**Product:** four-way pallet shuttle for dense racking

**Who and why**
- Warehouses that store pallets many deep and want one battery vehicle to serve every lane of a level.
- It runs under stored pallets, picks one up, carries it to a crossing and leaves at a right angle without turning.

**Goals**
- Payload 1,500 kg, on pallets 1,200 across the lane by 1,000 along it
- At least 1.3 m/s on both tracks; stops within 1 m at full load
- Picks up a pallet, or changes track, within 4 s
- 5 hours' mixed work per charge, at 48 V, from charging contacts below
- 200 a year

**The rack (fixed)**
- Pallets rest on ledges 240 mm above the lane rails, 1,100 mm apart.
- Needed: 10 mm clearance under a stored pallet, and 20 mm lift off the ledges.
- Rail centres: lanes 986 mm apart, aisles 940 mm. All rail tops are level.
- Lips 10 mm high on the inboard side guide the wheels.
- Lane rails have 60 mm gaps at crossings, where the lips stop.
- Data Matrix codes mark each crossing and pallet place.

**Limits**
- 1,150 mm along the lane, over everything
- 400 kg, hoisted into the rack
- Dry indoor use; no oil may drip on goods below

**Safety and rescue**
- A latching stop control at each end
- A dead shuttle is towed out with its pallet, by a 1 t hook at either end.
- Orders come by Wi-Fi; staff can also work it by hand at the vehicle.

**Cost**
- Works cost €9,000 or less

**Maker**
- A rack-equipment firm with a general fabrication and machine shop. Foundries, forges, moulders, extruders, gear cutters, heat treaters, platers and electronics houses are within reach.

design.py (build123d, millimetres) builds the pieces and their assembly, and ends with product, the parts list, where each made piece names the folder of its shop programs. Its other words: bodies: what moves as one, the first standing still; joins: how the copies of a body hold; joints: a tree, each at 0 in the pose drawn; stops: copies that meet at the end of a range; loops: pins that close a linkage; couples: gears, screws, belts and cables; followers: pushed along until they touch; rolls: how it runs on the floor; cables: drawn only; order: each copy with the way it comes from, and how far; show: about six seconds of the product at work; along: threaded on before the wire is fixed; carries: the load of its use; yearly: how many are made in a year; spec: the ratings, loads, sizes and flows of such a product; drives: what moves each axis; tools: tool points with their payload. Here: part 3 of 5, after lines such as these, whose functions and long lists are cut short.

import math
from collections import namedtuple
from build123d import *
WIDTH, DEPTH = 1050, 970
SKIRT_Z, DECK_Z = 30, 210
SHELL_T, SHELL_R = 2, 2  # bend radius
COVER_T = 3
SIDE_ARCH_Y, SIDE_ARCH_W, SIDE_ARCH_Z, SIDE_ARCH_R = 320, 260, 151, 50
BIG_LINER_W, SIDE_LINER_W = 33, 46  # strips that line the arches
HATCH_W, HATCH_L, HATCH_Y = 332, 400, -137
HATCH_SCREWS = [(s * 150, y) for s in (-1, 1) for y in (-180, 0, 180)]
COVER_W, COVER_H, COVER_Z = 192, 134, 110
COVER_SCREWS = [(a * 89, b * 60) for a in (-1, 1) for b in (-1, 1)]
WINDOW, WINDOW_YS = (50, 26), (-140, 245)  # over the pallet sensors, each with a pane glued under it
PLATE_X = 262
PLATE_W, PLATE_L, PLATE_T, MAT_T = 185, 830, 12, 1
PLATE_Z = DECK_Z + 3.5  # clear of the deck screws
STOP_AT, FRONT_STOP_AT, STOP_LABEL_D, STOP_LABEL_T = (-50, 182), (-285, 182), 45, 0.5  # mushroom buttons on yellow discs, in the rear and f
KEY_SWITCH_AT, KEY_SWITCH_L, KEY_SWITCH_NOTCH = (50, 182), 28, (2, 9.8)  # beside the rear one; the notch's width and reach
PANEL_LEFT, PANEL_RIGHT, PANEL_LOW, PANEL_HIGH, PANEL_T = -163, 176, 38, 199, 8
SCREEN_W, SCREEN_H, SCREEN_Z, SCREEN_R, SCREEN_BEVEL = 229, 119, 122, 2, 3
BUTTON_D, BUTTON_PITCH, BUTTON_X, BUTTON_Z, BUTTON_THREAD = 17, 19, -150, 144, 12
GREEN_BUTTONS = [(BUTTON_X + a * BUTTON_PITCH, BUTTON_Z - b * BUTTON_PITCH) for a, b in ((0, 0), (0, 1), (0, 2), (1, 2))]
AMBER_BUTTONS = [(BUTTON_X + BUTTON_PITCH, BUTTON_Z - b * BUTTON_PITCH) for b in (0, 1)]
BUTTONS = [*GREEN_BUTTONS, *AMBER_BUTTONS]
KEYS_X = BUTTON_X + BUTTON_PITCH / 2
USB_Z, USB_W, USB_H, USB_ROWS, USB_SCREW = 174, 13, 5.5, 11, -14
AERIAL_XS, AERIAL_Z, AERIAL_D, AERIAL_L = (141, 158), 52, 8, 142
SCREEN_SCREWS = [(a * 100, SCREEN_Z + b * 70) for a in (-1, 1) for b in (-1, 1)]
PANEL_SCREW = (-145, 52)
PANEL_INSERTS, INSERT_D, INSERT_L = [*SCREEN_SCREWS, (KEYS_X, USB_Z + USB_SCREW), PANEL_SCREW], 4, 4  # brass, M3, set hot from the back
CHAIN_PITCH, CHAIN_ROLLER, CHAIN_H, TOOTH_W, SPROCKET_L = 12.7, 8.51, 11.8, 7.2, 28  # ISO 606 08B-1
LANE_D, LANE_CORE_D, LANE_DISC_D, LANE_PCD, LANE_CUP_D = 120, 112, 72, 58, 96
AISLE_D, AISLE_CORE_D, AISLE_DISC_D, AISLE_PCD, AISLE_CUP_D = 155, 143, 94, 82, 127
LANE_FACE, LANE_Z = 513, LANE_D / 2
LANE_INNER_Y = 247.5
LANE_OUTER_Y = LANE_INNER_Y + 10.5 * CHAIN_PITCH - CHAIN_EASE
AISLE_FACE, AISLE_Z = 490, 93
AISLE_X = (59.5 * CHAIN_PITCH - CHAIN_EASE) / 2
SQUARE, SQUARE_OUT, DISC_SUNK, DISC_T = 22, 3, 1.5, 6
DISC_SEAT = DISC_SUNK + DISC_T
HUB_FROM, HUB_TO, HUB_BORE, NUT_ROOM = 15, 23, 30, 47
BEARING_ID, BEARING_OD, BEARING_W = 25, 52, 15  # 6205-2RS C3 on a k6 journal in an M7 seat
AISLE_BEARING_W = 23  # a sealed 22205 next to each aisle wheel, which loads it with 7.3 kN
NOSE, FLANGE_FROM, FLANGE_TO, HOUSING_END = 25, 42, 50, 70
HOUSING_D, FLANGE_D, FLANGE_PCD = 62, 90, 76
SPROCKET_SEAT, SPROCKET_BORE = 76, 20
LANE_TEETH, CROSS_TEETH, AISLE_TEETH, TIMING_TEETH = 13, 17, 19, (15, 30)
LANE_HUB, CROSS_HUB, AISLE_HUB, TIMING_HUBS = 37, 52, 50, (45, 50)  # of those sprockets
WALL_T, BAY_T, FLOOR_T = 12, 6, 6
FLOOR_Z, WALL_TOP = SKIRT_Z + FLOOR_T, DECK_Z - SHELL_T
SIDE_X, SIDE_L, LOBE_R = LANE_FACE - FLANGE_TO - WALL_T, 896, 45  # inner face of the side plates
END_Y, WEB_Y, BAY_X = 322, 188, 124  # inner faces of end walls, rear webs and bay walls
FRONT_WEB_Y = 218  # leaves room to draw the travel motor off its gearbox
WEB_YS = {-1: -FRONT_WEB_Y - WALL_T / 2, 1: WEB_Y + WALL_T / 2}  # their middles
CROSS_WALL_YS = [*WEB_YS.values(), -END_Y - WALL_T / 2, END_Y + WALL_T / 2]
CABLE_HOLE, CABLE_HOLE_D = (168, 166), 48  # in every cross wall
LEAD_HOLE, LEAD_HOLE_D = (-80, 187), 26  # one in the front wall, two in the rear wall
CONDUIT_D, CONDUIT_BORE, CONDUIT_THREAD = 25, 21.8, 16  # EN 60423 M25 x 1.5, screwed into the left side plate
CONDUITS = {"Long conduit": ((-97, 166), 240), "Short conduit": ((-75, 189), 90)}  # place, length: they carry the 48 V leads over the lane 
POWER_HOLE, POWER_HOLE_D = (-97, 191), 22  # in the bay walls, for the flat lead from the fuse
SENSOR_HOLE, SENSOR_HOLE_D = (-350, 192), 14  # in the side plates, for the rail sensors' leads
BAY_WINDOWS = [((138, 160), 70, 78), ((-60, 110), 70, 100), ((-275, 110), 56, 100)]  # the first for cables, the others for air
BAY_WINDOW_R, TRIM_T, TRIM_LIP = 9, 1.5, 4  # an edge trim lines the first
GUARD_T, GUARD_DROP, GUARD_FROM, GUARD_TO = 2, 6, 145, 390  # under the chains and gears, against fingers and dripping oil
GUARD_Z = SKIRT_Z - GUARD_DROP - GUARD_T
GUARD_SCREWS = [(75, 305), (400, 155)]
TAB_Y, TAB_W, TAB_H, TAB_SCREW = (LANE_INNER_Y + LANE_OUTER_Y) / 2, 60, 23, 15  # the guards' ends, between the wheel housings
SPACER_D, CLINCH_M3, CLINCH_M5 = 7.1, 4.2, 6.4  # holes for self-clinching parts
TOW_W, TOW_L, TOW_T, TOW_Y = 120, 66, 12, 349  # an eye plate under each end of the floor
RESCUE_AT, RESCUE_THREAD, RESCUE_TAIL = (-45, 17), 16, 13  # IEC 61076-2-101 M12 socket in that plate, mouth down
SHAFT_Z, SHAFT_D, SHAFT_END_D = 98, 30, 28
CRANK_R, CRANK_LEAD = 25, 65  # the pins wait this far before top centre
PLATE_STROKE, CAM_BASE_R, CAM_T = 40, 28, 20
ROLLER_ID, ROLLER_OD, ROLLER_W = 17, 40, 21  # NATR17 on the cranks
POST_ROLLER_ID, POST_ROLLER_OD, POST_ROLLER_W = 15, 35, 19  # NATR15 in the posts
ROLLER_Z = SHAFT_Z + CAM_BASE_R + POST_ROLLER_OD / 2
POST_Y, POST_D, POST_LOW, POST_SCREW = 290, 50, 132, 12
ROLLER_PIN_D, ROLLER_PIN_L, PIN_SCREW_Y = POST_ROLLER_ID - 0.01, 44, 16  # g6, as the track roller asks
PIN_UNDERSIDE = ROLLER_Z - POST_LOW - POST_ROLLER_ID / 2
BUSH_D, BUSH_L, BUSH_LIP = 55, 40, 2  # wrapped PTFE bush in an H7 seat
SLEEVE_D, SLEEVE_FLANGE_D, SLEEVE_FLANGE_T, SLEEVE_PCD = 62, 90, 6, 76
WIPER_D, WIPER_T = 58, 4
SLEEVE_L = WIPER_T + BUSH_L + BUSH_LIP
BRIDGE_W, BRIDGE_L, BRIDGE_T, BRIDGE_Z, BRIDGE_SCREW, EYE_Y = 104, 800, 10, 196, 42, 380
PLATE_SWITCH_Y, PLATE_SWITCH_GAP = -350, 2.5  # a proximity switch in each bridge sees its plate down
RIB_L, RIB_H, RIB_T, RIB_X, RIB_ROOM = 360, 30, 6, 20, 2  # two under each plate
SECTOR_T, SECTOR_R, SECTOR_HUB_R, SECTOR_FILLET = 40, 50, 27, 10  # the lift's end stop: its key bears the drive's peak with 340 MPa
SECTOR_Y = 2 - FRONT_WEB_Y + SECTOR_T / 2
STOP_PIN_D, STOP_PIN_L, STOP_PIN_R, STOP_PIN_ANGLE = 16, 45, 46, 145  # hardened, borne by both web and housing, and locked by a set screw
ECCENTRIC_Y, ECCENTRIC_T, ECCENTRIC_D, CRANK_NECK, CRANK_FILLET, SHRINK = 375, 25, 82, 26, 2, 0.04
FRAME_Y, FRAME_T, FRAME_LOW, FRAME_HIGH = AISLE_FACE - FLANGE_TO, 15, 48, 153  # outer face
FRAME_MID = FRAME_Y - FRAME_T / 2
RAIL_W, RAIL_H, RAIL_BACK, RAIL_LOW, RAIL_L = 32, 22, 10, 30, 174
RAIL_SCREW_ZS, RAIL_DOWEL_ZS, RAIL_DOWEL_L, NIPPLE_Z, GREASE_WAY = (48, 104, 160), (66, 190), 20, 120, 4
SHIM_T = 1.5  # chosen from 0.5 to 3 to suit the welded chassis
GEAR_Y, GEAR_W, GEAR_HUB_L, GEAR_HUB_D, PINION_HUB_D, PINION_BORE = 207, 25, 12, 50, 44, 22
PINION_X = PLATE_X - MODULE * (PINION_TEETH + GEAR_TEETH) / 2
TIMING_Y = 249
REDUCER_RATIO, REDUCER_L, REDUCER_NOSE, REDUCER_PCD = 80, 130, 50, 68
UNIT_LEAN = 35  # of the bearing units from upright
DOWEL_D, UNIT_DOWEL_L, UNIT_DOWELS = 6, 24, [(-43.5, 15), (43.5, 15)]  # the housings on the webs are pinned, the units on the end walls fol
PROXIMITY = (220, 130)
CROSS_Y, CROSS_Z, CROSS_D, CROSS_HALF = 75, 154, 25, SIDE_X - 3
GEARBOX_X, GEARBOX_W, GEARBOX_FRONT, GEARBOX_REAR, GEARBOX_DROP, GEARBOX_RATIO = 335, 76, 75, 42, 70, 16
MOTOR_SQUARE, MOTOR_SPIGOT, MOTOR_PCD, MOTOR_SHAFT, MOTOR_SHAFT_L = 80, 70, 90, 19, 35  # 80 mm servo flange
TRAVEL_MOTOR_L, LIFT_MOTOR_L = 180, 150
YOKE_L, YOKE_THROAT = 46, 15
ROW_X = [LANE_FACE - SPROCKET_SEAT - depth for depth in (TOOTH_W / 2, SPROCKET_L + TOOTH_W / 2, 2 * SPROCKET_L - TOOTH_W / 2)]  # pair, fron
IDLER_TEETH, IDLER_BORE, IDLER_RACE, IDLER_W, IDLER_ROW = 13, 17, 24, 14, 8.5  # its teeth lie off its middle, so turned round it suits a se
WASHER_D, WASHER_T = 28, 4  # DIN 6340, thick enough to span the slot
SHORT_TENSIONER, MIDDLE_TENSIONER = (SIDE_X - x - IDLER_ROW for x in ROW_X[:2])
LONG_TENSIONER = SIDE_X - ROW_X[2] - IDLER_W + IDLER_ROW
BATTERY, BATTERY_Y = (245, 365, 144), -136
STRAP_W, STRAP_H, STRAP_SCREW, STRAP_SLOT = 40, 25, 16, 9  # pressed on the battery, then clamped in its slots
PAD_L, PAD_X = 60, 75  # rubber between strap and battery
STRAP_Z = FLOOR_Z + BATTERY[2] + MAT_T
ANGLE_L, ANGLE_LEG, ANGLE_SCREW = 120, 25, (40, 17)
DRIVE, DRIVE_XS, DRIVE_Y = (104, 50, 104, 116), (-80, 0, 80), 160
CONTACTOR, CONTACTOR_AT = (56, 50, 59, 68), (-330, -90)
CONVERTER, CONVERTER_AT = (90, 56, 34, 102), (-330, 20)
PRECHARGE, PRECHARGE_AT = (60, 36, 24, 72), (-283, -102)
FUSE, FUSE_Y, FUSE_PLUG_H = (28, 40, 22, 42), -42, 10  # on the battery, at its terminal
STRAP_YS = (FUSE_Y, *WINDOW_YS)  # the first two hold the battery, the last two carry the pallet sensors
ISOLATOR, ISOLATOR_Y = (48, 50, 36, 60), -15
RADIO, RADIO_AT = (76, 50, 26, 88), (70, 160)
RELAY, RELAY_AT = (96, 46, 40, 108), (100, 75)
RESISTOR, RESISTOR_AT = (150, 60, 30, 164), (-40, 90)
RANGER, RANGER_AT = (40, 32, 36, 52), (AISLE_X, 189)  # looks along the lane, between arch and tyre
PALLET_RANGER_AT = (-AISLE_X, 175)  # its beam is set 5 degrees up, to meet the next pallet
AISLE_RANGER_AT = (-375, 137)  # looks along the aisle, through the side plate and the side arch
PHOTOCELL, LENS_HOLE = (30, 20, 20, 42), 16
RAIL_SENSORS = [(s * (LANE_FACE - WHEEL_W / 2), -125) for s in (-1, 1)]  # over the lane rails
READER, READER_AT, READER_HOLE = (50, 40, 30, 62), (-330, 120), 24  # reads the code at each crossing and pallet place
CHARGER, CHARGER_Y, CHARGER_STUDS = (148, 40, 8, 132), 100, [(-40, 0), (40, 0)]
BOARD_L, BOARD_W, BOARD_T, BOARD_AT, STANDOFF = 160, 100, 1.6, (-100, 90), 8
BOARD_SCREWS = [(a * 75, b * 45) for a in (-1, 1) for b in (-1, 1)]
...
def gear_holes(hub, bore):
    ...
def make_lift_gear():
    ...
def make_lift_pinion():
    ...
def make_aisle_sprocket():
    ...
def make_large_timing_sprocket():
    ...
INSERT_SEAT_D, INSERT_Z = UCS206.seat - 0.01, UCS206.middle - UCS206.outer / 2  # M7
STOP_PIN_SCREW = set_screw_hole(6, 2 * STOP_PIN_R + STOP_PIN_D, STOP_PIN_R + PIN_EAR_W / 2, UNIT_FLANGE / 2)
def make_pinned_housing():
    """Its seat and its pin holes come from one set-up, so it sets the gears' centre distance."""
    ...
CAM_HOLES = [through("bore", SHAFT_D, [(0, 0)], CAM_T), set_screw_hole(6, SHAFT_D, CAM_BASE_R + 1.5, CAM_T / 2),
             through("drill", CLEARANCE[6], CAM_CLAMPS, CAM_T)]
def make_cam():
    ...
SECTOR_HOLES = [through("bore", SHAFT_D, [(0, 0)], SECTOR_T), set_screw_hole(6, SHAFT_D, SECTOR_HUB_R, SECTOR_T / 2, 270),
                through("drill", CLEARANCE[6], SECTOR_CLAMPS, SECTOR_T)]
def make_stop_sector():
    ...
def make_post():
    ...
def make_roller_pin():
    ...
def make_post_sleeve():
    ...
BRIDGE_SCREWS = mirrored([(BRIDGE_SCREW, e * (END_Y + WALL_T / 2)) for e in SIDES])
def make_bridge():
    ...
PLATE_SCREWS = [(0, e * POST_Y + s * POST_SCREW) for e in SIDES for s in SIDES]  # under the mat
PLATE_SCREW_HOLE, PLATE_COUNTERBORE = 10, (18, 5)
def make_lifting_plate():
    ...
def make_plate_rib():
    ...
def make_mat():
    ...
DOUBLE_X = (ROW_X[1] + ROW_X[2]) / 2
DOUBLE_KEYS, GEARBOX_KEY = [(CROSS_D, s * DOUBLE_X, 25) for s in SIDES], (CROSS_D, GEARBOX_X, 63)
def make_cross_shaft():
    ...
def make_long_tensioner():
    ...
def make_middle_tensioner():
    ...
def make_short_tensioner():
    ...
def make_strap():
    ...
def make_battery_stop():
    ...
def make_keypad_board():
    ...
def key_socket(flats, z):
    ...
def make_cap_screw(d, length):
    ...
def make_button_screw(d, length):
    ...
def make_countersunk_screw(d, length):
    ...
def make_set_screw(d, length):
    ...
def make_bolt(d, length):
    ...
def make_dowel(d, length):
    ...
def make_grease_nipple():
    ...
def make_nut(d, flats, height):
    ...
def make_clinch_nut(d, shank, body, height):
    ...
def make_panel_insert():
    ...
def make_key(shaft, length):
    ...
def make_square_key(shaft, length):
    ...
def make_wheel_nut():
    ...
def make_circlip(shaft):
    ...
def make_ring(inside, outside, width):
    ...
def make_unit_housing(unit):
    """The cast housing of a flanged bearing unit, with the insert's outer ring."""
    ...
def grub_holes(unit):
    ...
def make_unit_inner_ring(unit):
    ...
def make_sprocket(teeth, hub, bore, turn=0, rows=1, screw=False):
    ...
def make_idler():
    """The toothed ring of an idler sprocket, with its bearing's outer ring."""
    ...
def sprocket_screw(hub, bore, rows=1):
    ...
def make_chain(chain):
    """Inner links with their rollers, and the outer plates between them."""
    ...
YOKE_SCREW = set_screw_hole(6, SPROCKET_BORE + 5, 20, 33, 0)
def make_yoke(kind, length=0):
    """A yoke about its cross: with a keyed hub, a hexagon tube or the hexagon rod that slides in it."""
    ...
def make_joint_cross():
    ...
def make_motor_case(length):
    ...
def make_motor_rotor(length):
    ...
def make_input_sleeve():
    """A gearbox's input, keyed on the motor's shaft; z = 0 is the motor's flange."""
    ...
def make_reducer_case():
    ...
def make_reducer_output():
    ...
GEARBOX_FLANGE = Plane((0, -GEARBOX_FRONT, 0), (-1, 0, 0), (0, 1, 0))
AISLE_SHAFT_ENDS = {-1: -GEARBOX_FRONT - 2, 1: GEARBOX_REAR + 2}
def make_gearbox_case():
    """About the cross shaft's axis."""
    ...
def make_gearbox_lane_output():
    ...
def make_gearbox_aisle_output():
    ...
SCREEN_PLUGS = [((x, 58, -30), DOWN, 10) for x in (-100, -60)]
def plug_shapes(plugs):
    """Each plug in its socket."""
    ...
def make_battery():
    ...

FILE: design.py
def make_screen_glass():
    with BuildPart() as glass:
        with BuildSketch():
            RectangleRounded(SCREEN_W - 0.6, SCREEN_H - 0.6, SCREEN_R)
        extrude(amount=SHELL_T + PANEL_T - SCREEN_BEVEL)
    return glass.part


def make_screen_case():
    with BuildPart() as case:
        Box(SCREEN_W + 8, SCREEN_H + 10, 20, align=UNDER)
        with BuildSketch(), Locations(*[(x, z - SCREEN_Z) for x, z in SCREEN_SCREWS]):
            RectangleRounded(20, 14, 2)
            Circle(CLEARANCE[3] / 2, mode=CUT)
        extrude(amount=-2)
        add(plug_shapes(SCREEN_PLUGS))
    return case.part


def make_push_button(pins):
    with BuildPart() as button:
        revolve(half_section([(0, 3), (4, 3), (4, 2.6), (5, 2.6), (5, 3), (BUTTON_D / 2 - 1, 3),
                              (BUTTON_D / 2, 2), (BUTTON_D / 2, 0), (BUTTON_THREAD / 2, 0),
                              (BUTTON_THREAD / 2, -PANEL_T - 6), (5, -PANEL_T - 6), (5, -PANEL_T - KEYPAD_BACK), (0, -PANEL_T - KEYPAD_BACK)]),
                Axis.Z)
        with Locations((0, 0, -PANEL_T - KEYPAD_BACK)), Locations(*pins):
            Cylinder(0.5, 3, align=UNDER)
    return button.part


def make_usb_ports():
    with BuildPart() as ports:
        Box(35, 20, 15, align=UNDER)
        with BuildSketch(), Locations((0, USB_SCREW)):
            Rectangle(12, 9)
            Circle(CLEARANCE[3] / 2, mode=CUT)
        extrude(amount=-4)
        with BuildSketch(), GridLocations(BUTTON_PITCH, USB_ROWS, 2, 2):
            RectangleRounded(USB_W, USB_H, 1)
        extrude(amount=PANEL_T + 0.5)
        with BuildSketch(Plane.XY.offset(PANEL_T + 0.5)), GridLocations(BUTTON_PITCH, USB_ROWS, 2, 2):
            Rectangle(12, 4.5)  # USB-A mouth
            with Locations((0, 1)):
                Rectangle(11, 1.8, mode=CUT)
        extrude(amount=-8, mode=CUT)
    return ports.part


def make_aerial():
    """A rod that lies up the panel from its elbow."""
    r = AERIAL_D / 2
    with BuildPart(mode=Mode.PRIVATE) as rod:
        revolve(half_section([(0, -5), (r - 1, -5), (r - 1, 6), (r, 9), (r, 24), (r - 1, 25), (r - 1, 27), (r, 28),  # the knuckle
                              (r, AERIAL_L - 17), (r - 1, AERIAL_L - 14),
                              (r - 1, AERIAL_L - 6), (r - 2, AERIAL_L - 5), (0, AERIAL_L - 5)]), Axis.Z)
    with BuildPart() as aerial:
        add(Location((0, 0, r + 0.5), (-90, 0, 0)) * rod.part)
        Cylinder(r + 0.5, r + 2, align=ON)
        Cylinder(3, PANEL_T + SHELL_T + 8, align=UNDER)
    return aerial.part


def make_saddle(height):
    """Cables pass through it along x, and go in by the slit in its top."""
    with BuildPart() as saddle:
        Box(SADDLE_W, SADDLE_W + 2 * SADDLE_T, SADDLE_T, align=ON)
        with BuildSketch(Plane.YZ):
            Rectangle(SADDLE_W + 2 * SADDLE_T, height + 2 * SADDLE_T, align=(Align.CENTER, Align.MIN))
            with Locations((0, SADDLE_T + height / 2)):
                RectangleRounded(SADDLE_W, height, 1, mode=CUT)
            with Locations((0, height + SADDLE_T)):
                Rectangle(1, 4 * SADDLE_T, mode=CUT)
        extrude(amount=SADDLE_W / 8, both=True)
    return saddle.part


def make_grommet(hole, wall=WALL_T):
    """Lines a cable hole; z = 0 is the middle of the wall."""
    r, half = hole / 2, wall / 2
    side = [(r, half), (r + 2, half), (r + 2, half + 0.8), (r, half + 1.5), (r - 1, half + 1.5), (r - 2, half)]
    with BuildPart() as grommet:
        revolve(half_section(side + [(radius, -z) for radius, z in reversed(side)]), Axis.Z)
    return grommet.part


def make_edge_trim():
    """Lines the cable window of a bay wall; z = 0 is the middle of the wall."""
    _, length, height = BAY_WINDOWS[0]
    with BuildPart() as trim:
        for outside, inside, half, mode in ((TRIM_LIP, -TRIM_T, BAY_T / 2 + TRIM_T, Mode.ADD), (2 * TRIM_LIP, 0, BAY_T / 2, CUT)):
            with BuildSketch():
                RectangleRounded(length + 2 * outside, height + 2 * outside, BAY_WINDOW_R + outside)
                RectangleRounded(length + 2 * inside, height + 2 * inside, BAY_WINDOW_R + inside, mode=CUT)
            extrude(amount=half, both=True, mode=mode)
    return trim.part


def make_conduit(name):
    """z = 0 is its threaded end; a rounded plastic bush sits in each mouth."""
    length, r, bore = CONDUITS[name][1], CONDUIT_D / 2, CONDUIT_BORE / 2
    mouth = [(r, 0), (bore, 0), (bore - 1, 1), (bore - 1, 6), (bore, 7)]
    with BuildPart() as conduit:
        revolve(half_section([(radius, -z) for radius, z in mouth] + [(radius, z - length) for radius, z in reversed(mouth)]), Axis.Z)
    return conduit.part


def make_rescue_socket():
    """z = 0 is the seat of its flange; the mouth is on -z."""
    with BuildPart() as socket:
        extrude(key_socket(19, 0), 3)
        revolve(half_section([(0, RESCUE_TAIL), (RESCUE_THREAD / 2 - 1, RESCUE_TAIL), (RESCUE_THREAD / 2, 0), (RESCUE_THREAD / 2, -10),
                              (6, -10), (6, -1), (4.2, -1), (4.2, -9.5), (0, -9.5)]), Axis.Z)
    return socket.part


def make_key_switch_body():
    width, reach = KEY_SWITCH_NOTCH
    with BuildPart() as body:
        Cylinder(10, 5, align=ON)
        fillet(body.edges().group_by(Axis.Z)[-1], 1.2)
        Cylinder(8, 12, align=UNDER)
        Cylinder(7, KEY_SWITCH_L, align=UNDER)
        Box(width - 0.3, reach - 0.3, SHELL_T - 0.4, align=(Align.CENTER, Align.MIN, Align.MAX))  # keeps it from turning
    return body.part


def make_key_switch_key():
    with BuildPart() as key:
        with Locations((0, 0, 5)):
            Cylinder(6, 1, align=ON)
            Box(2, 6, 6, align=ON)
        with BuildSketch(Plane.YZ), Locations((0, 17)):
            RectangleRounded(20, 16, 5)
            with Locations((0, 3)):
                Circle(2, mode=CUT)
        extrude(amount=1, both=True)
    return key.part


def make_stop_body():
    with BuildPart() as body:
        Cylinder(10, 5, align=ON)
        fillet(body.edges().group_by(Axis.Z)[-1], 1.2)
        Cylinder(8, 9.5, align=UNDER)
    return body.part


def make_stop_head():
    """Stands 27 proud of the skirt, for the flat of the hand."""
    with BuildPart() as head:
        with Locations((0, 0, 13)):
            Cylinder(15, 14, align=ON)
        fillet(head.edges().group_by(Axis.Z)[-1], 7)
        with Locations((0, 0, 5)):
            Cylinder(6.5, 8, align=ON)
    return head.part


def make_stop_contacts():
    with BuildPart() as contacts:
        with Locations((0, 0, -9.5)):
            Box(20, 20, 6, align=UNDER)
        with Locations((0, 0, -15.5)), GridLocations(8.8, 0, 2, 1):
            Box(8.5, 17.8, 12.5, align=UNDER)
    return contacts.part


# ======== Where every copy stands ========
def facing(origin, way, x):
    return Plane(origin, x, way).location


def about_x(x, y, z, way, angle=90):
    return facing((x, y, z), (way, 0, 0), (0, *tuple(polar(1, angle))[:2]))


def about_y(x, y, z, way, angle=90):
    return facing((x, y, z), (0, way, 0), (polar(1, angle).X, 0, polar(1, angle).Y))


def shifted(places, z):
    return [place * Pos(0, 0, z) for place in places]


def flipped(places, z):
    """At z, pointing the other way, with +x kept."""
    return [place * Location((0, 0, z), (180, 0, 0)) for place in places]


def spread(places, points, z):
    return [place * Pos(x, y, z) for place in places for x, y in points]


def keyed(places, d, z, length):
    return [place * Location((d / 2 - KEYS[d][2], 0, z), (0, 90, 0)) for place in places]


def set_screws(places, hole, seat, length):
    """Each with its tip at the radius seat."""
    point = Vector(0, 0, hole.points[0][2]) - Vector(hole.way) * (seat + length)
    return [place * Plane(point, z_dir=-Vector(hole.way)).location for place in places]

# The twelve wheels, lane wheels first; a long axle carries a second sprocket or a yoke.
Wheel = namedtuple("Wheel", "name on housing turning long")
END, SIDE = {-1: "front", 1: "rear"}, {-1: "left", 1: "right"}
WHEELS = [Wheel(f"{END[e]} {SIDE[s]} {'inner' if long else 'outer'} lane wheel", "chassis",
                about_x(s * LANE_FACE, e * y, LANE_Z, s), about_x(s * LANE_FACE, e * y, LANE_Z, s, angle), long)
          for s in SIDES for e in SIDES
          for y, angle, long in ((LANE_INNER_Y, PAIR_CHAINS[e].angle, True), (LANE_OUTER_Y, upright(PAIR_CHAINS[e]), False))]
WHEELS += [Wheel(f"{END[e]} {SIDE[s]} aisle wheel", f"{END[e]} frame", about_y(s * AISLE_X, e * AISLE_FACE, AISLE_Z, e),
                 about_y(s * AISLE_X, e * AISLE_FACE, AISLE_Z, e, angle), s > 0)
           for e in SIDES for s, angle in ((1, AISLE_CHAIN.angle), (-1, upright(AISLE_CHAIN)))]
HOUSINGS, TURNING = [w.housing for w in WHEELS], [w.turning for w in WHEELS]
LANE, AISLE, LONG, SHORT = TURNING[:8], TURNING[8:], TURNING[::2], TURNING[1::2]
SECOND_SPROCKETS = [flipped([p], -SPROCKET_SEAT - SPROCKET_L)[0] if p.position.Y < 0 else p * Pos(0, 0, -SPROCKET_SEAT - 2 * SPROCKET_L)
                    for p in LANE[::2]]
BALL_BEARINGS, ROLLER_BEARINGS = (shifted(HOUSINGS[:8], -NOSE - BEARING_W) + shifted(HOUSINGS, -HOUSING_END),
                                  shifted(HOUSINGS[8:], -NOSE - AISLE_BEARING_W))

CORNERS = [(s, e) for s in SIDES for e in SIDES]
LIFT_SHAFTS = [about_y(s * PLATE_X, 0, SHAFT_Z, 1, KEY_ANGLE[s]) for s in SIDES]
ECCENTRICS = [about_y(s * PLATE_X, e * ECCENTRIC_Y, SHAFT_Z, e, KEY_ANGLE[s]) for s, e in CORNERS]
CRANK_ROLLERS = spread(ECCENTRICS, [(-CRANK_R, 0)], ECCENTRIC_T + CRANK_COLLAR)
CAMS = [about_y(s * PLATE_X, e * POST_Y + s * CAM_T / 2, SHAFT_Z, -s, KEY_ANGLE[s]) for s, e in CORNERS]
SECTORS = [about_y(s * PLATE_X, SECTOR_Y + s * SECTOR_T / 2, SHAFT_Z, -s, KEY_ANGLE[s]) for s in SIDES]
LIFT_BEARINGS = [about_y(s * PLATE_X, y, SHAFT_Z, way, s * (90 - UNIT_LEAN)) for s in SIDES
                 for y, way in ((-FRONT_WEB_Y - WALL_T, -1), (WEB_Y, -1), (-END_Y - WALL_T, -1), (END_Y + WALL_T, 1))]
PINNED, LIFT_UNITS = LIFT_BEARINGS[0:2] + LIFT_BEARINGS[4:6], LIFT_BEARINGS[2:4] + LIFT_BEARINGS[6:8]
HOUSING_DOWELS = [place for i, lower in enumerate(UNIT_DOWELS[::-1]) for housing, dowels in ((PINNED[2 * i], [lower]), (PINNED[2 * i + 1], UNIT_DOWELS))
                  for place in spread([housing], dowels, UNIT_FLANGE - UNIT_DOWEL_L)]  # at the front the stop pin is the second dowel
REDUCERS = [about_y(s * PINION_X, WEB_Y, SHAFT_Z, 1) for s in SIDES]
REDUCER_OUTPUTS = [about_y(s * PINION_X, WEB_Y, SHAFT_Z, 1, PINION_ANGLE[s]) for s in SIDES]
LIFT_MOTORS = shifted(REDUCERS, -REDUCER_L)
GEARS, PINIONS = shifted(LIFT_SHAFTS, GEAR_Y), shifted(REDUCER_OUTPUTS, GEAR_Y - WEB_Y)
TIMING_SMALL, TIMING_LARGE = shifted(REDUCER_OUTPUTS[:1], TIMING_Y - WEB_Y), shifted(LIFT_SHAFTS[1:], TIMING_Y)
POSTS = [Location((s * PLATE_X, e * POST_Y, POST_LOW)) for s, e in CORNERS]
ROLLER_PINS = [about_y(s * PLATE_X, e * POST_Y, ROLLER_Z, 1) for s, e in CORNERS]
POST_ROLLERS = shifted(ROLLER_PINS, -POST_ROLLER_W / 2)
BRIDGES, PLATES = ([Location((s * PLATE_X, 0, z)) for s in SIDES] for z in (BRIDGE_Z, PLATE_Z))
SLEEVES = spread(BRIDGES, [(0, e * POST_Y) for e in SIDES], BRIDGE_T + SLEEVE_FLANGE_T)
SHIMS = [about_x(s * SIDE_X, e * FRAME_MID, RAIL_LOW, -s) for s, e in CORNERS]

GEARBOX = Location((GEARBOX_X, CROSS_Y, CROSS_Z))
TRAVEL_MOTOR = [GEARBOX * GEARBOX_FLANGE.location]
CROSS_SHAFT = [about_x(0, CROSS_Y, CROSS_Z, 1)]
DOUBLE_SPROCKETS = [about_x(s * DOUBLE_X - SPROCKET_L / 2, CROSS_Y, CROSS_Z, 1) for s in SIDES]
CROSS_UNITS = [about_x(s * SIDE_X, CROSS_Y, CROSS_Z, -s, 0) for s in SIDES]
INNER_CROSS = {e: Vector(GEARBOX_X, CROSS_Y + AISLE_SHAFT_ENDS[e] + e * YOKE_L, CROSS_Z - GEARBOX_DROP) for e in SIDES}
OUTER_CROSS = {e: Vector(AISLE_X, e * (AISLE_FACE - SPROCKET_SEAT - SPROCKET_L - YOKE_L), AISLE_Z) for e in SIDES}
JOINT_SPAN = {e: OUTER_CROSS[e] - INNER_CROSS[e] for e in SIDES}
JOINT_PIN = {e: JOINT_SPAN[e].cross(Vector(UP)).normalized() for e in SIDES}
YOKES = [facing(at[e], (0, way * e, 0), (0, 0, way)) for e in SIDES for at, way in ((INNER_CROSS, -1), (OUTER_CROSS, 1))]

# The fifteen idlers, in the order of their studs. foot: the stud's place; wall: the thickness under it; sense: -1 outside the chain's loop
Idler = namedtuple("Idler", "name on foot wall length turning sense")


def idler(name, on, face, wall, length, chain, centre, turned=False):
    """face(along, height, angle) is a place on the wall that carries it."""
    place = face(*centre, gap_of(chain, centre))
    turning = flipped([place], length + IDLER_W) if turned else shifted([place], length)
    return Idler(f"{name} idler", on, face(*centre, 90), wall, length, turning[0], -1 if centre == chain.idler else 1)


side_face = lambda s: lambda y, z, angle: about_x(s * SIDE_X, y, z, -s, angle)
cross_face = lambda y, way: lambda x, z, angle: about_y(x, y, z, way, angle)
IDLERS = [
    *[idler(f"{END[e]} {SIDE[s]} pair", "chassis", side_face(s), WALL_T, SHORT_TENSIONER, PAIR_CHAINS[e], PAIR_CHAINS[e].idler) for s, e in CORNERS],
    *[idler(f"{END[e]} {which} aisle", f"{END[e]} frame", cross_face(e * (FRAME_Y - FRAME_T), -e), FRAME_T, SHORT_TENSIONER, AISLE_CHAIN, centre, True)
      for e in SIDES for which, centre in zip(("middle", "left", "right"), (AISLE_CHAIN.idler, *AISLE_CHAIN.supports))],
    *[idler(f"{END[e]} {SIDE[s]} lane", "chassis", side_face(s), WALL_T, length, LANE_CHAINS[e], LANE_CHAINS[e].idler, e > 0)
      for e, length in zip(SIDES, (MIDDLE_TENSIONER, LONG_TENSIONER)) for s in SIDES],
    idler("timing", "chassis", cross_face(END_Y, -1), WALL_T, LONG_TENSIONER, TIMING_CHAIN, TIMING_CHAIN.idler),
]
IDLER_PLACES, STUD_WASHERS = [i.turning for i in IDLERS], [flipped([i.foot], -i.wall)[0] for i in IDLERS]

FRONT, REAR, LEFT = (SKIRTS[face].location for face in ("front", "rear", "left"))
on_floor = lambda at: Location((*at, FLOOR_Z), (0, 0, 90))
on_front_wall = lambda at: about_y(at[0], -END_Y - WALL_T, at[1], -1, 0)
on_rear_wall = lambda at: about_y(-at[0], END_Y + WALL_T, at[1], 1, 180)
on_left_plate = lambda y: about_x(-SIDE_X - WALL_T, y, COVER_Z, -1, 180)
behind_front = lambda points, z: [place * Rot(0, 180, 0) for place in spread([FRONT], points, z)]
GUARDS = [Location((0, 0, GUARD_Z), (0, 0, 90 - 90 * e)) for e in SIDES]
TABS = [about_x(s * SIDE_X, e * TAB_Y, GUARD_Z + TAB_SCREW, s) for e in SIDES for s in SIDES]
STRAPS = [Location((0, y, STRAP_Z)) for y in STRAP_YS]
TOW_EYES = [Location((0, e * TOW_Y, SKIRT_Z - TOW_T), (0, 0, 90 - 90 * e)) for e in SIDES]
KEY_SWITCH = [REAR * Pos(*KEY_SWITCH_AT)]
HATCH, SIDE_COVER, BOARD = Location((0, HATCH_Y, DECK_Z)), LEFT * Pos(0, COVER_Z), on_front_wall(BOARD_AT)
CHARGING, STOP, SCREEN = [Location((0, CHARGER_Y, SKIRT_Z), (180, 0, 0))], [skirt * Pos(*at, STOP_LABEL_T) for skirt, at in ((REAR, STOP_AT), (FRONT, FRONT_STOP_AT))], [FRONT * Pos(0, SCREEN_Z, -SHELL_T)]
FOOTED = {  # units that two screws hold by a foot
    "Servo drive": (DRIVE, [on_floor((x, DRIVE_Y)) for x in DRIVE_XS]),
    "Contactor": (CONTACTOR, [on_floor(CONTACTOR_AT)]),
    "Precharge unit": (PRECHARGE, [on_floor(PRECHARGE_AT)]),
    "Converter": (CONVERTER, [on_floor(CONVERTER_AT)]),
    "Rail sensor": (PHOTOCELL, [Location((*at, FLOOR_Z), (0, 0, 180)) for at in RAIL_SENSORS]),
    "Code reader": (READER, [on_floor(READER_AT)]),
    "Isolator": (ISOLATOR, [on_left_plate(ISOLATOR_Y)]),
    "Radio": (RADIO, [on_front_wall(RADIO_AT)]),
    "Safety relay": (RELAY, [on_front_wall(RELAY_AT)]),
    "Braking resistor": (RESISTOR, [on_rear_wall(RESISTOR_AT)]),
    "Range finder": (RANGER, [wall(at) * Rot(0, 0, turn) for at, turn in ((RANGER_AT, 0), (PALLET_RANGER_AT, 180)) for wall in (on_front_wall, on_rear_wall)]),
    "Aisle range finder": (RANGER, [about_x(s * SIDE_X, *AISLE_RANGER_AT, -s, 270) for s in SIDES]),
    "Charging block": (CHARGER, CHARGING),
}
FUSE_HOLDER, PALLET_SENSORS = shifted(STRAPS[:1], COVER_T), [strap * Location((0, 0, COVER_T), (0, 0, turn)) for strap, turn in zip(STRAPS[1:], (180, 0))]
CAM_SWITCHES = [on_front_wall(at) for at in mirrored([PROXIMITY])]
ON_BRIDGES = spread(BRIDGES, [(0, PLATE_SWITCH_Y)], 0)

PLACES = {
    "Side plate": [about_x(x, 0, 0, 1, 0) for x in (-SIDE_X - WALL_T, SIDE_X)],
    "Front wall": [about_y(0, -END_Y, 0, -1, 0)],
    "Rear wall": [about_y(0, END_Y, 0, 1, 180)],
    "Web": [about_y(0, WEB_YS[e] + s * WALL_T / 2, 0, -s, 90 - 90 * s) for s, e in CORNERS],
    "Bay wall": [about_x(x, 0, 0, 1, 0) for x in (-BAY_X - BAY_T, BAY_X)],
    "Floor": [Location((0, 0, SKIRT_Z))],
    "Floor screw": [Location((x, y, SKIRT_Z), (180, 0, 0)) for x, y in FLOOR_SCREWS + GEARBOX_FEET],
    "Tow eye": TOW_EYES,
    "Tow eye screw": flipped(spread(TOW_EYES, TOW_SCREWS, 0), 0),
    "Rescue socket": spread(TOW_EYES, [RESCUE_AT], TOW_T),
    "Guard": GUARDS,
    "Guard spacer": [Location((x, y, FLOOR_Z), (180, 0, 0)) for x, y in GUARD_SPACERS],
    "Guard screw": flipped(spread(GUARDS, mirrored(GUARD_SCREWS), 0), 0),
    "Tab nut": flipped(TABS, -GUARD_T),
    "Tab screw": shifted(TABS, WALL_T),
    "Shell": [Location()],
    "Big liner": [about_y(s * AISLE_X, e * (DEPTH / 2 - SHELL_T - BIG_LINER_W / 2), 0, -1, 0) for s, e in CORNERS],
    "Side liner": [about_x(s * (WIDTH / 2 - SHELL_T - SIDE_LINER_W / 2), e * SIDE_ARCH_Y, 0, e, 90 - 90 * e) for s, e in CORNERS],
    "Deck screw": [Location((x, y, DECK_Z)) for x, y in DECK_SCREWS],
    "Hatch": [HATCH],
    "Side cover": [SIDE_COVER],
    "Cover screw": spread([HATCH], HATCH_SCREWS, COVER_T) + spread([SIDE_COVER], COVER_SCREWS, COVER_T),
    "Clinch nut": flipped(spread([HATCH], HATCH_SCREWS, 0) + spread([SIDE_COVER], COVER_SCREWS, 0), -SHELL_T),
    "Window": [Location((0, y, z - COVER_T)) for y, z in zip(WINDOW_YS, (DECK_Z, WALL_TOP))],
    "Window frame": [Location((0, y, z)) for y, z in zip(WINDOW_YS, (DECK_Z + COVER_T, DECK_Z))],
    "Panel": [FRONT],
    "Panel insert": behind_front(PANEL_INSERTS, 0),
    "Screen glass": SCREEN,
    "Screen case": SCREEN,
    "Panel screw": behind_front(PANEL_INSERTS[:5], -4),
    "Short screw": behind_front([PANEL_SCREW], -SHELL_T) + spread([BOARD], BOARD_SCREWS, STANDOFF + BOARD_T),
    "Green button": spread([FRONT], GREEN_BUTTONS, PANEL_T),
    "Amber button": spread([FRONT], AMBER_BUTTONS, PANEL_T),
    "Button nut": behind_front(BUTTONS, 0),
    "Keypad board": behind_front([(KEYS_X, KEYPAD_Z)], -KEYPAD_BACK),
    "USB ports": spread([FRONT], [(KEYS_X, USB_Z)], 0),
    "Aerial": spread([FRONT], [(x, AERIAL_Z) for x in AERIAL_XS], PANEL_T),
    "Aerial nut": behind_front([(x, AERIAL_Z) for x in AERIAL_XS], -SHELL_T),
    "Stop button body": STOP,
    "Stop button head": STOP,
    "Stop button nut": flipped(STOP, -STOP_LABEL_T - SHELL_T),
    "Stop label": shifted(STOP, -STOP_LABEL_T),
    "Stop button contacts": STOP,
    "Key switch body": KEY_SWITCH,
    "Key switch key": KEY_SWITCH,
    "Key switch nut": flipped(KEY_SWITCH, -SHELL_T),
    "Wheel housing": HOUSINGS[:8],
    "Aisle housing": HOUSINGS[8:],
    "Housing screw": spread(HOUSINGS, circle_of(FLANGE_PCD, 4, 45), -FLANGE_FROM),
    "Bearing outer ring": BALL_BEARINGS,
    "Bearing inner ring": BALL_BEARINGS,
    "Aisle bearing outer ring": ROLLER_BEARINGS,
    "Aisle bearing inner ring": ROLLER_BEARINGS,
    "Long axle": LONG,
    "Short axle": SHORT,
    "Long axle key": keyed(LONG, SPROCKET_BORE, *axle_key(2)),
    "Short axle key": keyed(SHORT, SPROCKET_BORE, *axle_key(1)),
    "Wheel nut": shifted(TURNING, -HUB_FROM),
    "Bearing circlip": flipped(TURNING, -HOUSING_END),
    "Long axle circlip": flipped(LONG[:4], -SPROCKET_SEAT - 2 * SPROCKET_L),
    "Short axle circlip": flipped(SHORT, -SPROCKET_SEAT - SPROCKET_L),
    "Lane wheel": LANE,
    "Lane tyre": LANE,
    "Lane disc": shifted(LANE, -DISC_SEAT),
    "Lane disc screw": spread(LANE, circle_of(LANE_PCD, 6), -DISC_SUNK),
    "Lane sprocket": flipped(LANE, -SPROCKET_SEAT) + SECOND_SPROCKETS,
    "Aisle wheel": AISLE,
    "Aisle tyre": AISLE,
    "Aisle disc": shifted(AISLE, -DISC_SEAT),
    "Aisle disc screw": spread(AISLE, circle_of(AISLE_PCD, 6), -DISC_SUNK - DISC_COUNTERBORE[1]),
    "Aisle sprocket": flipped(AISLE, -SPROCKET_SEAT),
    "Front pair chain": [about_x(s * ROW_X[0], 0, 0, 1, 0) for s in SIDES],
    "Rear pair chain": [about_x(s * ROW_X[0], 0, 0, 1, 0) for s in SIDES],
    "Front lane chain": [about_x(s * ROW_X[1], 0, 0, 1, 0) for s in SIDES],
    "Rear lane chain": [about_x(s * ROW_X[2], 0, 0, 1, 0) for s in SIDES],
    "Aisle chain": [about_y(0, e * (AISLE_FACE - SPROCKET_SEAT - TOOTH_W / 2), 0, -1, 0) for e in SIDES],
    "Timing chain": [about_y(0, TIMING_Y + TOOTH_W / 2, 0, -1, 0)],
    **{f"{size} tensioner": [i.foot for i in IDLERS if i.length == length]
       for size, length in (("Short", SHORT_TENSIONER), ("Middle", MIDDLE_TENSIONER), ("Long", LONG_TENSIONER))},
    "Tensioner washer": STUD_WASHERS,
    "Tensioner screw": shifted(STUD_WASHERS, WASHER_T),
    "Idler sprocket": IDLER_PLACES,
    "Idler inner ring": IDLER_PLACES,
    "Idler circlip": [i.foot * Pos(0, 0, i.length + IDLER_W) for i in IDLERS],
    "Travel motor case": TRAVEL_MOTOR,
    "Travel motor rotor": TRAVEL_MOTOR,
    "Motor screw": flipped(spread(TRAVEL_MOTOR + LIFT_MOTORS, circle_of(MOTOR_PCD, 4, 45), 0), -8),
    "Gearbox case": [GEARBOX],
    "Gearbox input": TRAVEL_MOTOR,
    "Gearbox lane output": shifted(CROSS_SHAFT, GEARBOX_X),
    "Gearbox aisle output": [about_y(GEARBOX_X, CROSS_Y, CROSS_Z - GEARBOX_DROP, 1, 270)],
    "Cross shaft": CROSS_SHAFT,
    "Long key": keyed(CROSS_SHAFT, *GEARBOX_KEY) + keyed(LIFT_SHAFTS, *GEAR_KEY),
    "Sprocket key": [keyed(CROSS_SHAFT, *key)[0] for key in DOUBLE_KEYS],
    "Double sprocket": DOUBLE_SPROCKETS,
    "Cross bearing housing": CROSS_UNITS,
    "Cross bearing inner ring": CROSS_UNITS,
    "Unit bolt": spread(LIFT_BEARINGS, circle_of(UCFL206.bolts, 2), UNIT_FLANGE) + spread(CROSS_UNITS, circle_of(UCFL205.bolts, 2), UNIT_FLANGE),
    "Joint hub": YOKES,
    "Joint cross": [facing(at[e], Vector(UP).cross(JOINT_PIN[e]), UP) for e in SIDES for at in (INNER_CROSS, OUTER_CROSS)],
    "Front joint tube": [facing(INNER_CROSS[-1], JOINT_SPAN[-1], JOINT_PIN[-1])],
    "Rear joint tube": [facing(INNER_CROSS[1], JOINT_SPAN[1], JOINT_PIN[1])],
    "Joint rod": [facing(OUTER_CROSS[e], -JOINT_SPAN[e], JOINT_PIN[e]) for e in SIDES],
    "Hub set screw": set_screws(YOKES, YOKE_SCREW, SPROCKET_BORE / 2 + 2.5, 6),
    "Frame": [about_y(0, e * (FRAME_Y - FRAME_T), 0, e, 90 + 90 * e) for e in SIDES],
    "Rail shim": SHIMS,
    "Slide rail": shifted(SHIMS, SHIM_T),
    "Rail screw": flipped(spread(SHIMS, along_rail(*RAIL_SCREW_ZS), 0), -WALL_T),
    "Rail dowel": flipped(spread(SHIMS, along_rail(*RAIL_DOWEL_ZS), 0), RAIL_DOWEL_L - WALL_T),
    "Grease nipple": flipped(spread(SHIMS, along_rail(NIPPLE_Z), 0), -WALL_T),
    "Lift motor case": LIFT_MOTORS,
    "Lift motor rotor": LIFT_MOTORS,
    "Reducer case": REDUCERS,
    "Reducer input": LIFT_MOTORS,
    "Reducer output": REDUCER_OUTPUTS,
    "Reducer screw": spread(REDUCERS, circle_of(REDUCER_PCD, 4, 45), WALL_T),
    "Lift pinion": PINIONS,
    "Lift gear": GEARS,
    "Small timing sprocket": TIMING_SMALL,
    "Large timing sprocket": TIMING_LARGE,
    "Lift shaft": LIFT_SHAFTS,
    "Lift bearing housing": LIFT_UNITS,
    "Lift bearing inner ring": LIFT_UNITS,
    "Pinned housing": PINNED,
    "Insert outer ring": shifted(PINNED, INSERT_Z),
    "Insert inner ring": PINNED,
    "Unit dowel": HOUSING_DOWELS,
    "Grub screw": [set_screws([place], hole, unit.bore / 2, 5)[0]
                   for unit, place in zip(2 * [UCS206, UCS206, UCFL206, UCFL206] + 2 * [UCFL205], LIFT_BEARINGS + CROSS_UNITS) for hole in grub_holes(unit)],
    "Cam": CAMS,
    "Cam key": [keyed([shaft], *key)[0] for shaft in LIFT_SHAFTS for key in CAM_KEYS],
    "Eccentric": ECCENTRICS,
    "Eccentric key": [keyed([shaft], *key)[0] for shaft in LIFT_SHAFTS for key in ECCENTRIC_KEYS],
    "Stop sector": SECTORS,
    "Sector key": keyed(LIFT_SHAFTS, *SECTOR_KEY),
    "Sector set screw": set_screws(SECTORS, SECTOR_HOLES[1], SHAFT_D / 2, 10),
    "Stop pin": [about_y(x, -FRONT_WEB_Y - WALL_T - UNIT_FLANGE, z, 1) for x, z in mirrored([STOP_PIN])],
    "Stop set screw": set_screws(PINNED[::2], STOP_PIN_SCREW, STOP_PIN_R + STOP_PIN_D / 2, 5),
    "Cam set screw": set_screws(CAMS, CAM_HOLES[1], SHAFT_D / 2, 10),
    "Gear set screw": set_screws(GEARS, gear_holes(GEAR_HUB_D, SHAFT_D)[0], SHAFT_D / 2, 10)
        + set_screws(PINIONS, gear_holes(PINION_HUB_D, PINION_BORE)[0], PINION_BORE / 2, 10),
    "Sprocket set screw": (set_screws(DOUBLE_SPROCKETS, sprocket_screw(CROSS_HUB, CROSS_D, 2), CROSS_D / 2, 10)
                           + set_screws(TIMING_SMALL, sprocket_screw(TIMING_HUBS[0], PINION_BORE), PINION_BORE / 2, 10)
                           + set_screws(TIMING_LARGE, sprocket_screw(TIMING_HUBS[1], SHAFT_D), SHAFT_D / 2, 10)),
    "Crank circlip": shifted(CRANK_ROLLERS, ROLLER_W),
    "Roller inner ring": CRANK_ROLLERS,
    "Roller outer ring": shifted(CRANK_ROLLERS, 0.5),
    "Post roller inner ring": POST_ROLLERS,
    "Post roller outer ring": shifted(POST_ROLLERS, 0.5),
    "Post": POSTS,
    "Roller pin": ROLLER_PINS,
    "Pin set screw": flipped(spread(POSTS, [(0, PIN_SCREW_Y)], 0), PIN_UNDERSIDE - 5),
    "Post sleeve": SLEEVES,
    "Post bush": shifted(SLEEVES, BUSH_LIP - SLEEVE_L),
    "Wiper": shifted(SLEEVES, -WIPER_T),
    "Sleeve screw": spread(SLEEVES, circle_of(SLEEVE_PCD, 4, 45), 0),
    "Bridge": BRIDGES,
    "Bridge screw": spread(BRIDGES, BRIDGE_SCREWS, BRIDGE_T),
    "Lifting plate": PLATES,
    "Plate rib": [about_x(s * PLATE_X + k * RIB_X - RIB_T / 2, 0, PLATE_Z, 1, 0) for s, k in CORNERS],
    "Plate screw": spread(PLATES, PLATE_SCREWS, PLATE_T - PLATE_COUNTERBORE[1]),
    "Mat": shifted(PLATES, PLATE_T),
    "Battery": [Location((0, BATTERY_Y, FLOOR_Z))],
    "Battery stop": [Location((0, ANGLE_Y, FLOOR_Z))],
    "Strap": STRAPS,
    "Battery pad": spread(STRAPS[:2], mirrored([(PAD_X, 0)]), -MAT_T),
    "Strap screw": [about_x(s * (BAY_X - COVER_T), y, STRAP_Z + STRAP_SCREW, -s) for y in STRAP_YS for s in SIDES]
        + spread([Location((0, ANGLE_Y, FLOOR_Z))], mirrored([ANGLE_SCREW]), COVER_T),
    "Pallet sensor": PALLET_SENSORS,
    "Fuse holder": FUSE_HOLDER,
    "Sensor screw": spread(PALLET_SENSORS, screws_of(PHOTOCELL), FOOT_T) + spread(FUSE_HOLDER, screws_of(FUSE), FOOT_T),
    **{name: places for name, (_, places) in FOOTED.items()},
    "Charging pad": spread(CHARGING, CHARGER_STUDS, 0),
    "Foot screw": [p for unit, places in FOOTED.values() for p in spread(places, screws_of(unit), FOOT_T)],
    "Proximity switch": CAM_SWITCHES + flipped(ON_BRIDGES, PLATE_Z - PLATE_SWITCH_GAP - PROXIMITY_NOSE - BRIDGE_Z),
    "Proximity nut": CAM_SWITCHES + flipped(CAM_SWITCHES, -WALL_T) + shifted(ON_BRIDGES, BRIDGE_T) + flipped(ON_BRIDGES, 0),
    "Controller board": shifted([BOARD], STANDOFF),
    "Standoff": spread([BOARD], BOARD_SCREWS, 0),
    "Grommet": [about_y(s * CABLE_HOLE[0], y, CABLE_HOLE[1], -math.copysign(1, y)) for y in CROSS_WALL_YS for s in SIDES],
    "Lead grommet": [about_y(s * LEAD_HOLE[0], e * (END_Y + WALL_T / 2), LEAD_HOLE[1], e) for s, e in ((1, -1), (1, 1), (-1, 1))],
    "Power grommet": [about_x(-BAY_X - BAY_T / 2, *POWER_HOLE, 1)],
    "Edge trim": [about_x(s * (BAY_X + BAY_T / 2), *BAY_WINDOWS[0][0], -s, 0) for s in SIDES],
    **{name: [about_x(-SIDE_X - WALL_T, *at, -1)] for name, (at, _) in CONDUITS.items()},

    "Small grommet": [about_x(s * (SIDE_X + WALL_T / 2), *SENSOR_HOLE, s) for s in SIDES],
    "High saddle": [*[about_x(s * (BAY_X + BAY_T), y, z, s, 0) for s in SIDES for y, z in BAY_SADDLES[s]],
                    *[about_y(x, -END_Y - WALL_T, z, -1, 0) for x, z in FRONT_SADDLES]],
    "Flat saddle": [about_x(s * (SIDE_X + WALL_T), y, SENSOR_HOLE[1], s, 0) for s in SIDES for y in SIDE_SADDLE_YS],
    "Low saddle": [about_y(REAR_SADDLE[0], END_Y + WALL_T, REAR_SADDLE[1], 1, 0),
                   *[facing((x, y, WALL_TOP), DOWN, polar(1, heading)) for x, y, heading in DECK_SADDLES]],
}


def copies(name, piece):
    return [place * piece for place in PLACES[name]]


if __name__ == "__main__":
    assembly = Compound(children=[
        *copies("Side plate", make_side_plate()),  # Side plate
        *copies("Front wall", make_front_wall()),  # Front wall
        *copies("Rear wall", make_rear_wall()),  # Rear wall
        *copies("Web", make_web()),  # Web
        *copies("Bay wall", make_bay_wall()),  # Bay wall
        *copies("Floor", make_floor()),  # Floor
        *copies("Floor screw", make_countersunk_screw(6, 16)),  # Floor screw
        *copies("Tow eye", make_tow_eye()),  # Tow eye
        *copies("Tow eye screw", make_countersunk_screw(6, 30)),  # Tow eye screw
        *copies("Rescue socket", make_rescue_socket()),  # Rescue socket
        *copies("Guard", make_guard()),  # Guard
        *copies("Guard spacer", make_ring(5, SPACER_D, FLOOR_T + GUARD_DROP)),  # Guard spacer
        *copies("Guard screw", make_button_screw(5, 12)),  # Guard screw
        *copies("Tab nut", make_clinch_nut(5, CLINCH_M5, 8.7, 2)),  # Tab nut
        *copies("Tab screw", make_button_screw(5, 16)),  # Tab screw
        *copies("Shell", make_shell()),  # Shell
        *copies("Big liner", make_big_liner()),  # Big liner
        *copies("Side liner", make_side_liner()),  # Side liner
        *copies("Deck screw", make_button_screw(4, 10)),  # Deck screw
        *copies("Hatch", make_hatch()),  # Hatch
        *copies("Side cover", make_side_cover()),  # Side cover
        *copies("Cover screw", make_countersunk_screw(3, 8)),  # Cover screw
        *copies("Clinch nut", make_clinch_nut(3, CLINCH_M3, 6.3, 1.5)),  # Clinch nut
        *copies("Window", make_window()),  # Window
        *copies("Window frame", make_window_frame()),  # Window frame
        *copies("Panel", make_panel()),  # Panel
        *copies("Panel insert", make_panel_insert()),  # Panel insert
        *copies("Screen glass", make_screen_glass()),  # Screen glass
        *copies("Screen case", make_screen_case()),  # Screen case
        *copies("Panel screw", make_cap_screw(3, 8)),  # Panel screw
        *copies("Short screw", make_cap_screw(3, 6)),  # Short screw
        *copies("Green button", make_push_button(BUTTON_PINS)),  # Green button
        *copies("Amber button", make_push_button(BUTTON_PINS)),  # Amber button
        *copies("Button nut", make_nut(BUTTON_THREAD, 14, 2)),  # Button nut
        *copies("Keypad board", make_keypad_board()),  # Keypad board
        *copies("USB ports", make_usb_ports()),  # USB ports
        *copies("Aerial", make_aerial()),  # Aerial
        *copies("Aerial nut", make_nut(6, 10, 3)),  # Aerial nut
        *copies("Stop button body", make_stop_body()),  # Stop button body
        *copies("Stop button head", make_stop_head()),  # Stop button head
        *copies("Stop button nut", make_ring(16, 20, 4)),  # Stop button nut
        *copies("Stop button contacts", make_stop_contacts()),  # Stop button contacts
        *copies("Stop label", make_ring(STOP_HOLE, STOP_LABEL_D, STOP_LABEL_T)),  # Stop label
        *copies("Key switch body", make_key_switch_body()),  # Key switch body
        *copies("Key switch key", make_key_switch_key()),  # Key switch key
        *copies("Key switch nut", make_ring(16, 20, 4)),  # Key switch nut
        *copies("Wheel housing", make_wheel_housing()),  # Wheel housing
        *copies("Aisle housing", make_aisle_housing()),  # Aisle housing
        *copies("Housing screw", make_cap_screw(6, 20)),  # Housing screw
        *copies("Bearing outer ring", make_ring(34.2, BEARING_OD, BEARING_W)),  # Bearing outer ring
        *copies("Bearing inner ring", make_ring(BEARING_ID, 33.6, BEARING_W)),  # Bearing inner ring
        *copies("Aisle bearing outer ring", make_ring(34.2, BEARING_OD, AISLE_BEARING_W)),  # Aisle bearing outer ring
        *copies("Aisle bearing inner ring", make_ring(BEARING_ID, 33.6, AISLE_BEARING_W)),  # Aisle bearing inner ring
        *copies("Long axle", make_long_axle()),  # Long axle
        *copies("Short axle", make_short_axle()),  # Short axle
        *copies("Long axle key", make_key(SPROCKET_BORE, axle_key(2)[1])),  # Long axle key
        *copies("Short axle key", make_key(SPROCKET_BORE, axle_key(1)[1])),  # Short axle key
        *copies("Wheel nut", make_wheel_nut()),  # Wheel nut
        *copies("Bearing circlip", make_circlip(BEARING_ID)),  # Bearing circlip
        *copies("Long axle circlip", make_circlip(SPROCKET_BORE)),  # Long axle circlip
        *copies("Short axle circlip", make_circlip(SPROCKET_BORE)),  # Short axle circlip
        *copies("Lane wheel", make_lane_wheel()),  # Lane wheel
        *copies("Lane tyre", make_lane_tyre()),  # Lane tyre
        *copies("Lane disc", make_lane_disc()),  # Lane disc
        *copies("Lane disc screw", make_countersunk_screw(4, 12)),  # Lane disc screw
        *copies("Lane sprocket", make_sprocket(LANE_TEETH, LANE_HUB, SPROCKET_BORE)),  # Lane sprocket
        *copies("Aisle wheel", make_aisle_wheel()),  # Aisle wheel
        *copies("Aisle tyre", make_aisle_tyre()),  # Aisle tyre
        *copies("Aisle disc", make_aisle_disc()),  # Aisle disc
        *copies("Aisle disc screw", make_cap_screw(4, 10)),  # Aisle disc screw
        *copies("Aisle sprocket", make_aisle_sprocket()),  # Aisle sprocket
        *copies("Front pair chain", make_chain(PAIR_CHAINS[-1])),  # Front pair chain
        *copies("Rear pair chain", make_chain(PAIR_CHAINS[1])),  # Rear pair chain
        *copies("Front lane chain", make_chain(LANE_CHAINS[-1])),  # Front lane chain
        *copies("Rear lane chain", make_chain(LANE_CHAINS[1])),  # Rear lane chain
        *copies("Aisle chain", make_chain(AISLE_CHAIN)),  # Aisle chain
        *copies("Timing chain", make_chain(TIMING_CHAIN)),  # Timing chain
        *copies("Long tensioner", make_long_tensioner()),  # Long tensioner
        *copies("Middle tensioner", make_middle_tensioner()),  # Middle tensioner
        *copies("Short tensioner", make_short_tensioner()),  # Short tensioner
        *copies("Tensioner washer", make_ring(10.5, WASHER_D, WASHER_T)),  # Tensioner washer
        *copies("Tensioner screw", make_bolt(10, 20)),  # Tensioner screw
        *copies("Idler sprocket", make_idler()),  # Idler sprocket
        *copies("Idler inner ring", make_ring(IDLER_BORE, IDLER_RACE, IDLER_W)),  # Idler inner ring
        *copies("Idler circlip", make_circlip(IDLER_BORE)),  # Idler circlip
        *copies("Travel motor case", make_motor_case(TRAVEL_MOTOR_L)),  # Travel motor case
        *copies("Travel motor rotor", make_motor_rotor(TRAVEL_MOTOR_L)),  # Travel motor rotor
        *copies("Motor screw", make_cap_screw(6, 20)),  # Motor screw
        *copies("Gearbox case", make_gearbox_case()),  # Gearbox case
        *copies("Gearbox input", make_input_sleeve()),  # Gearbox input
        *copies("Gearbox lane output", make_gearbox_lane_output()),  # Gearbox lane output
        *copies("Gearbox aisle output", make_gearbox_aisle_output()),  # Gearbox aisle output
        *copies("Cross shaft", make_cross_shaft()),  # Cross shaft
        *copies("Long key", make_key(SHAFT_D, GEAR_KEY[2])),  # Long key
        *copies("Sprocket key", make_key(CROSS_D, DOUBLE_KEYS[0][2])),  # Sprocket key
        *copies("Double sprocket", make_sprocket(CROSS_TEETH, CROSS_HUB, CROSS_D, rows=2, screw=True)),  # Double sprocket
        *copies("Cross bearing housing", make_unit_housing(UCFL205)),  # Cross bearing housing
        *copies("Cross bearing inner ring", make_unit_inner_ring(UCFL205)),  # Cross bearing inner ring
        *copies("Unit bolt", make_bolt(14, 25)),  # Unit bolt
        *copies("Joint hub", make_yoke("hub")),  # Joint hub
        *copies("Joint cross", make_joint_cross()),  # Joint cross
        *copies("Front joint tube", make_yoke("tube", JOINT_SPAN[-1].length)),  # Front joint tube
        *copies("Rear joint tube", make_yoke("tube", JOINT_SPAN[1].length)),  # Rear joint tube
        *copies("Joint rod", make_yoke("rod")),  # Joint rod
        *copies("Hub set screw", make_set_screw(6, 6)),  # Hub set screw
        *copies("Frame", make_frame()),  # Frame
        *copies("Rail shim", make_rail_shim()),  # Rail shim
        *copies("Slide rail", make_slide_rail()),  # Slide rail
        *copies("Rail screw", make_cap_screw(6, 20)),  # Rail screw
        *copies("Rail dowel", make_dowel(DOWEL_D, RAIL_DOWEL_L)),  # Rail dowel
        *copies("Grease nipple", make_grease_nipple()),  # Grease nipple
        *copies("Lift motor case", make_motor_case(LIFT_MOTOR_L)),  # Lift motor case
        *copies("Lift motor rotor", make_motor_rotor(LIFT_MOTOR_L)),  # Lift motor rotor
        *copies("Reducer case", make_reducer_case()),  # Reducer case
        *copies("Reducer input", make_input_sleeve()),  # Reducer input
        *copies("Reducer output", make_reducer_output()),  # Reducer output
        *copies("Reducer screw", make_cap_screw(6, 20)),  # Reducer screw
        *copies("Lift pinion", make_lift_pinion()),  # Lift pinion
        *copies("Lift gear", make_lift_gear()),  # Lift gear
        *copies("Small timing sprocket", make_sprocket(TIMING_TEETH[0], TIMING_HUBS[0], PINION_BORE, PINION_ANGLE[-1] - gap_of(TIMING_CHAIN, TIMING_CHAIN.second), screw=True)),  # Small timing sprocket
        *copies("Large timing sprocket", make_large_timing_sprocket()),  # Large timing sprocket
        *copies("Lift shaft", make_lift_shaft()),  # Lift shaft
        *copies("Lift bearing housing", make_unit_housing(UCFL206)),  # Lift bearing housing
        *copies("Lift bearing inner ring", make_unit_inner_ring(UCFL206)),  # Lift bearing inner ring
        *copies("Pinned housing", make_pinned_housing()),  # Pinned housing
        *copies("Insert outer ring", make_ring(UCS206.rim + 0.1, UCS206.seat, UCS206.outer)),  # Insert outer ring
        *copies("Insert inner ring", make_unit_inner_ring(UCS206)),  # Insert inner ring
        *copies("Unit dowel", make_dowel(DOWEL_D, UNIT_DOWEL_L)),  # Unit dowel
        *copies("Grub screw", make_set_screw(6, 5)),  # Grub screw
        *copies("Cam", make_cam()),  # Cam
        *copies("Cam key", make_key(SHAFT_D, CAM_KEYS[0][2])),  # Cam key
        *copies("Eccentric", make_eccentric()),  # Eccentric
        *copies("Eccentric key", make_key(SHAFT_END_D, ECCENTRIC_KEYS[0][2])),  # Eccentric key
        *copies("Stop sector", make_stop_sector()),  # Stop sector
        *copies("Sector key", make_square_key(SHAFT_D, SECTOR_T)),  # Sector key
        *copies("Sector set screw", make_set_screw(6, 10)),  # Sector set screw
        *copies("Stop pin", make_dowel(STOP_PIN_D + 0.01, STOP_PIN_L)),  # Stop pin
        *copies("Stop set screw", make_set_screw(6, 5)),  # Stop set screw
        *copies("Cam set screw", make_set_screw(6, 10)),  # Cam set screw
        *copies("Gear set screw", make_set_screw(6, 10)),  # Gear set screw
        *copies("Sprocket set screw", make_set_screw(6, 10)),  # Sprocket set screw
        *copies("Crank circlip", make_circlip(ROLLER_ID)),  # Crank circlip
        *copies("Roller inner ring", make_ring(ROLLER_ID, 26, ROLLER_W)),  # Roller inner ring
        *copies("Roller outer ring", make_ring(26.06, ROLLER_OD, ROLLER_W - 1)),  # Roller outer ring
        *copies("Post roller inner ring", make_ring(POST_ROLLER_ID, 24, POST_ROLLER_W)),  # Post roller inner ring
        *copies("Post roller outer ring", make_ring(24.06, POST_ROLLER_OD, POST_ROLLER_W - 1)),  # Post roller outer ring
        *copies("Post", make_post()),  # Post
        *copies("Roller pin", make_roller_pin()),  # Roller pin
        *copies("Pin set screw", make_set_screw(6, 5)),  # Pin set screw
        *copies("Post sleeve", make_post_sleeve()),  # Post sleeve
        *copies("Post bush", make_ring(POST_D, BUSH_D, BUSH_L)),  # Post bush
        *copies("Wiper", make_ring(POST_D, WIPER_D, WIPER_T)),  # Wiper
        *copies("Sleeve screw", make_countersunk_screw(5, 16)),  # Sleeve screw
        *copies("Bridge", make_bridge()),  # Bridge
        *copies("Bridge screw", make_cap_screw(6, 20)),  # Bridge screw
        *copies("Lifting plate", make_lifting_plate()),  # Lifting plate
        *copies("Plate rib", make_plate_rib()),  # Plate rib
        *copies("Plate screw", make_button_screw(8, 20)),  # Plate screw
        *copies("Mat", make_mat()),  # Mat
        *copies("Battery", make_battery()),  # Battery
        *copies("Battery stop", make_battery_stop()),  # Battery stop
        *copies("Strap", make_strap()),  # Strap
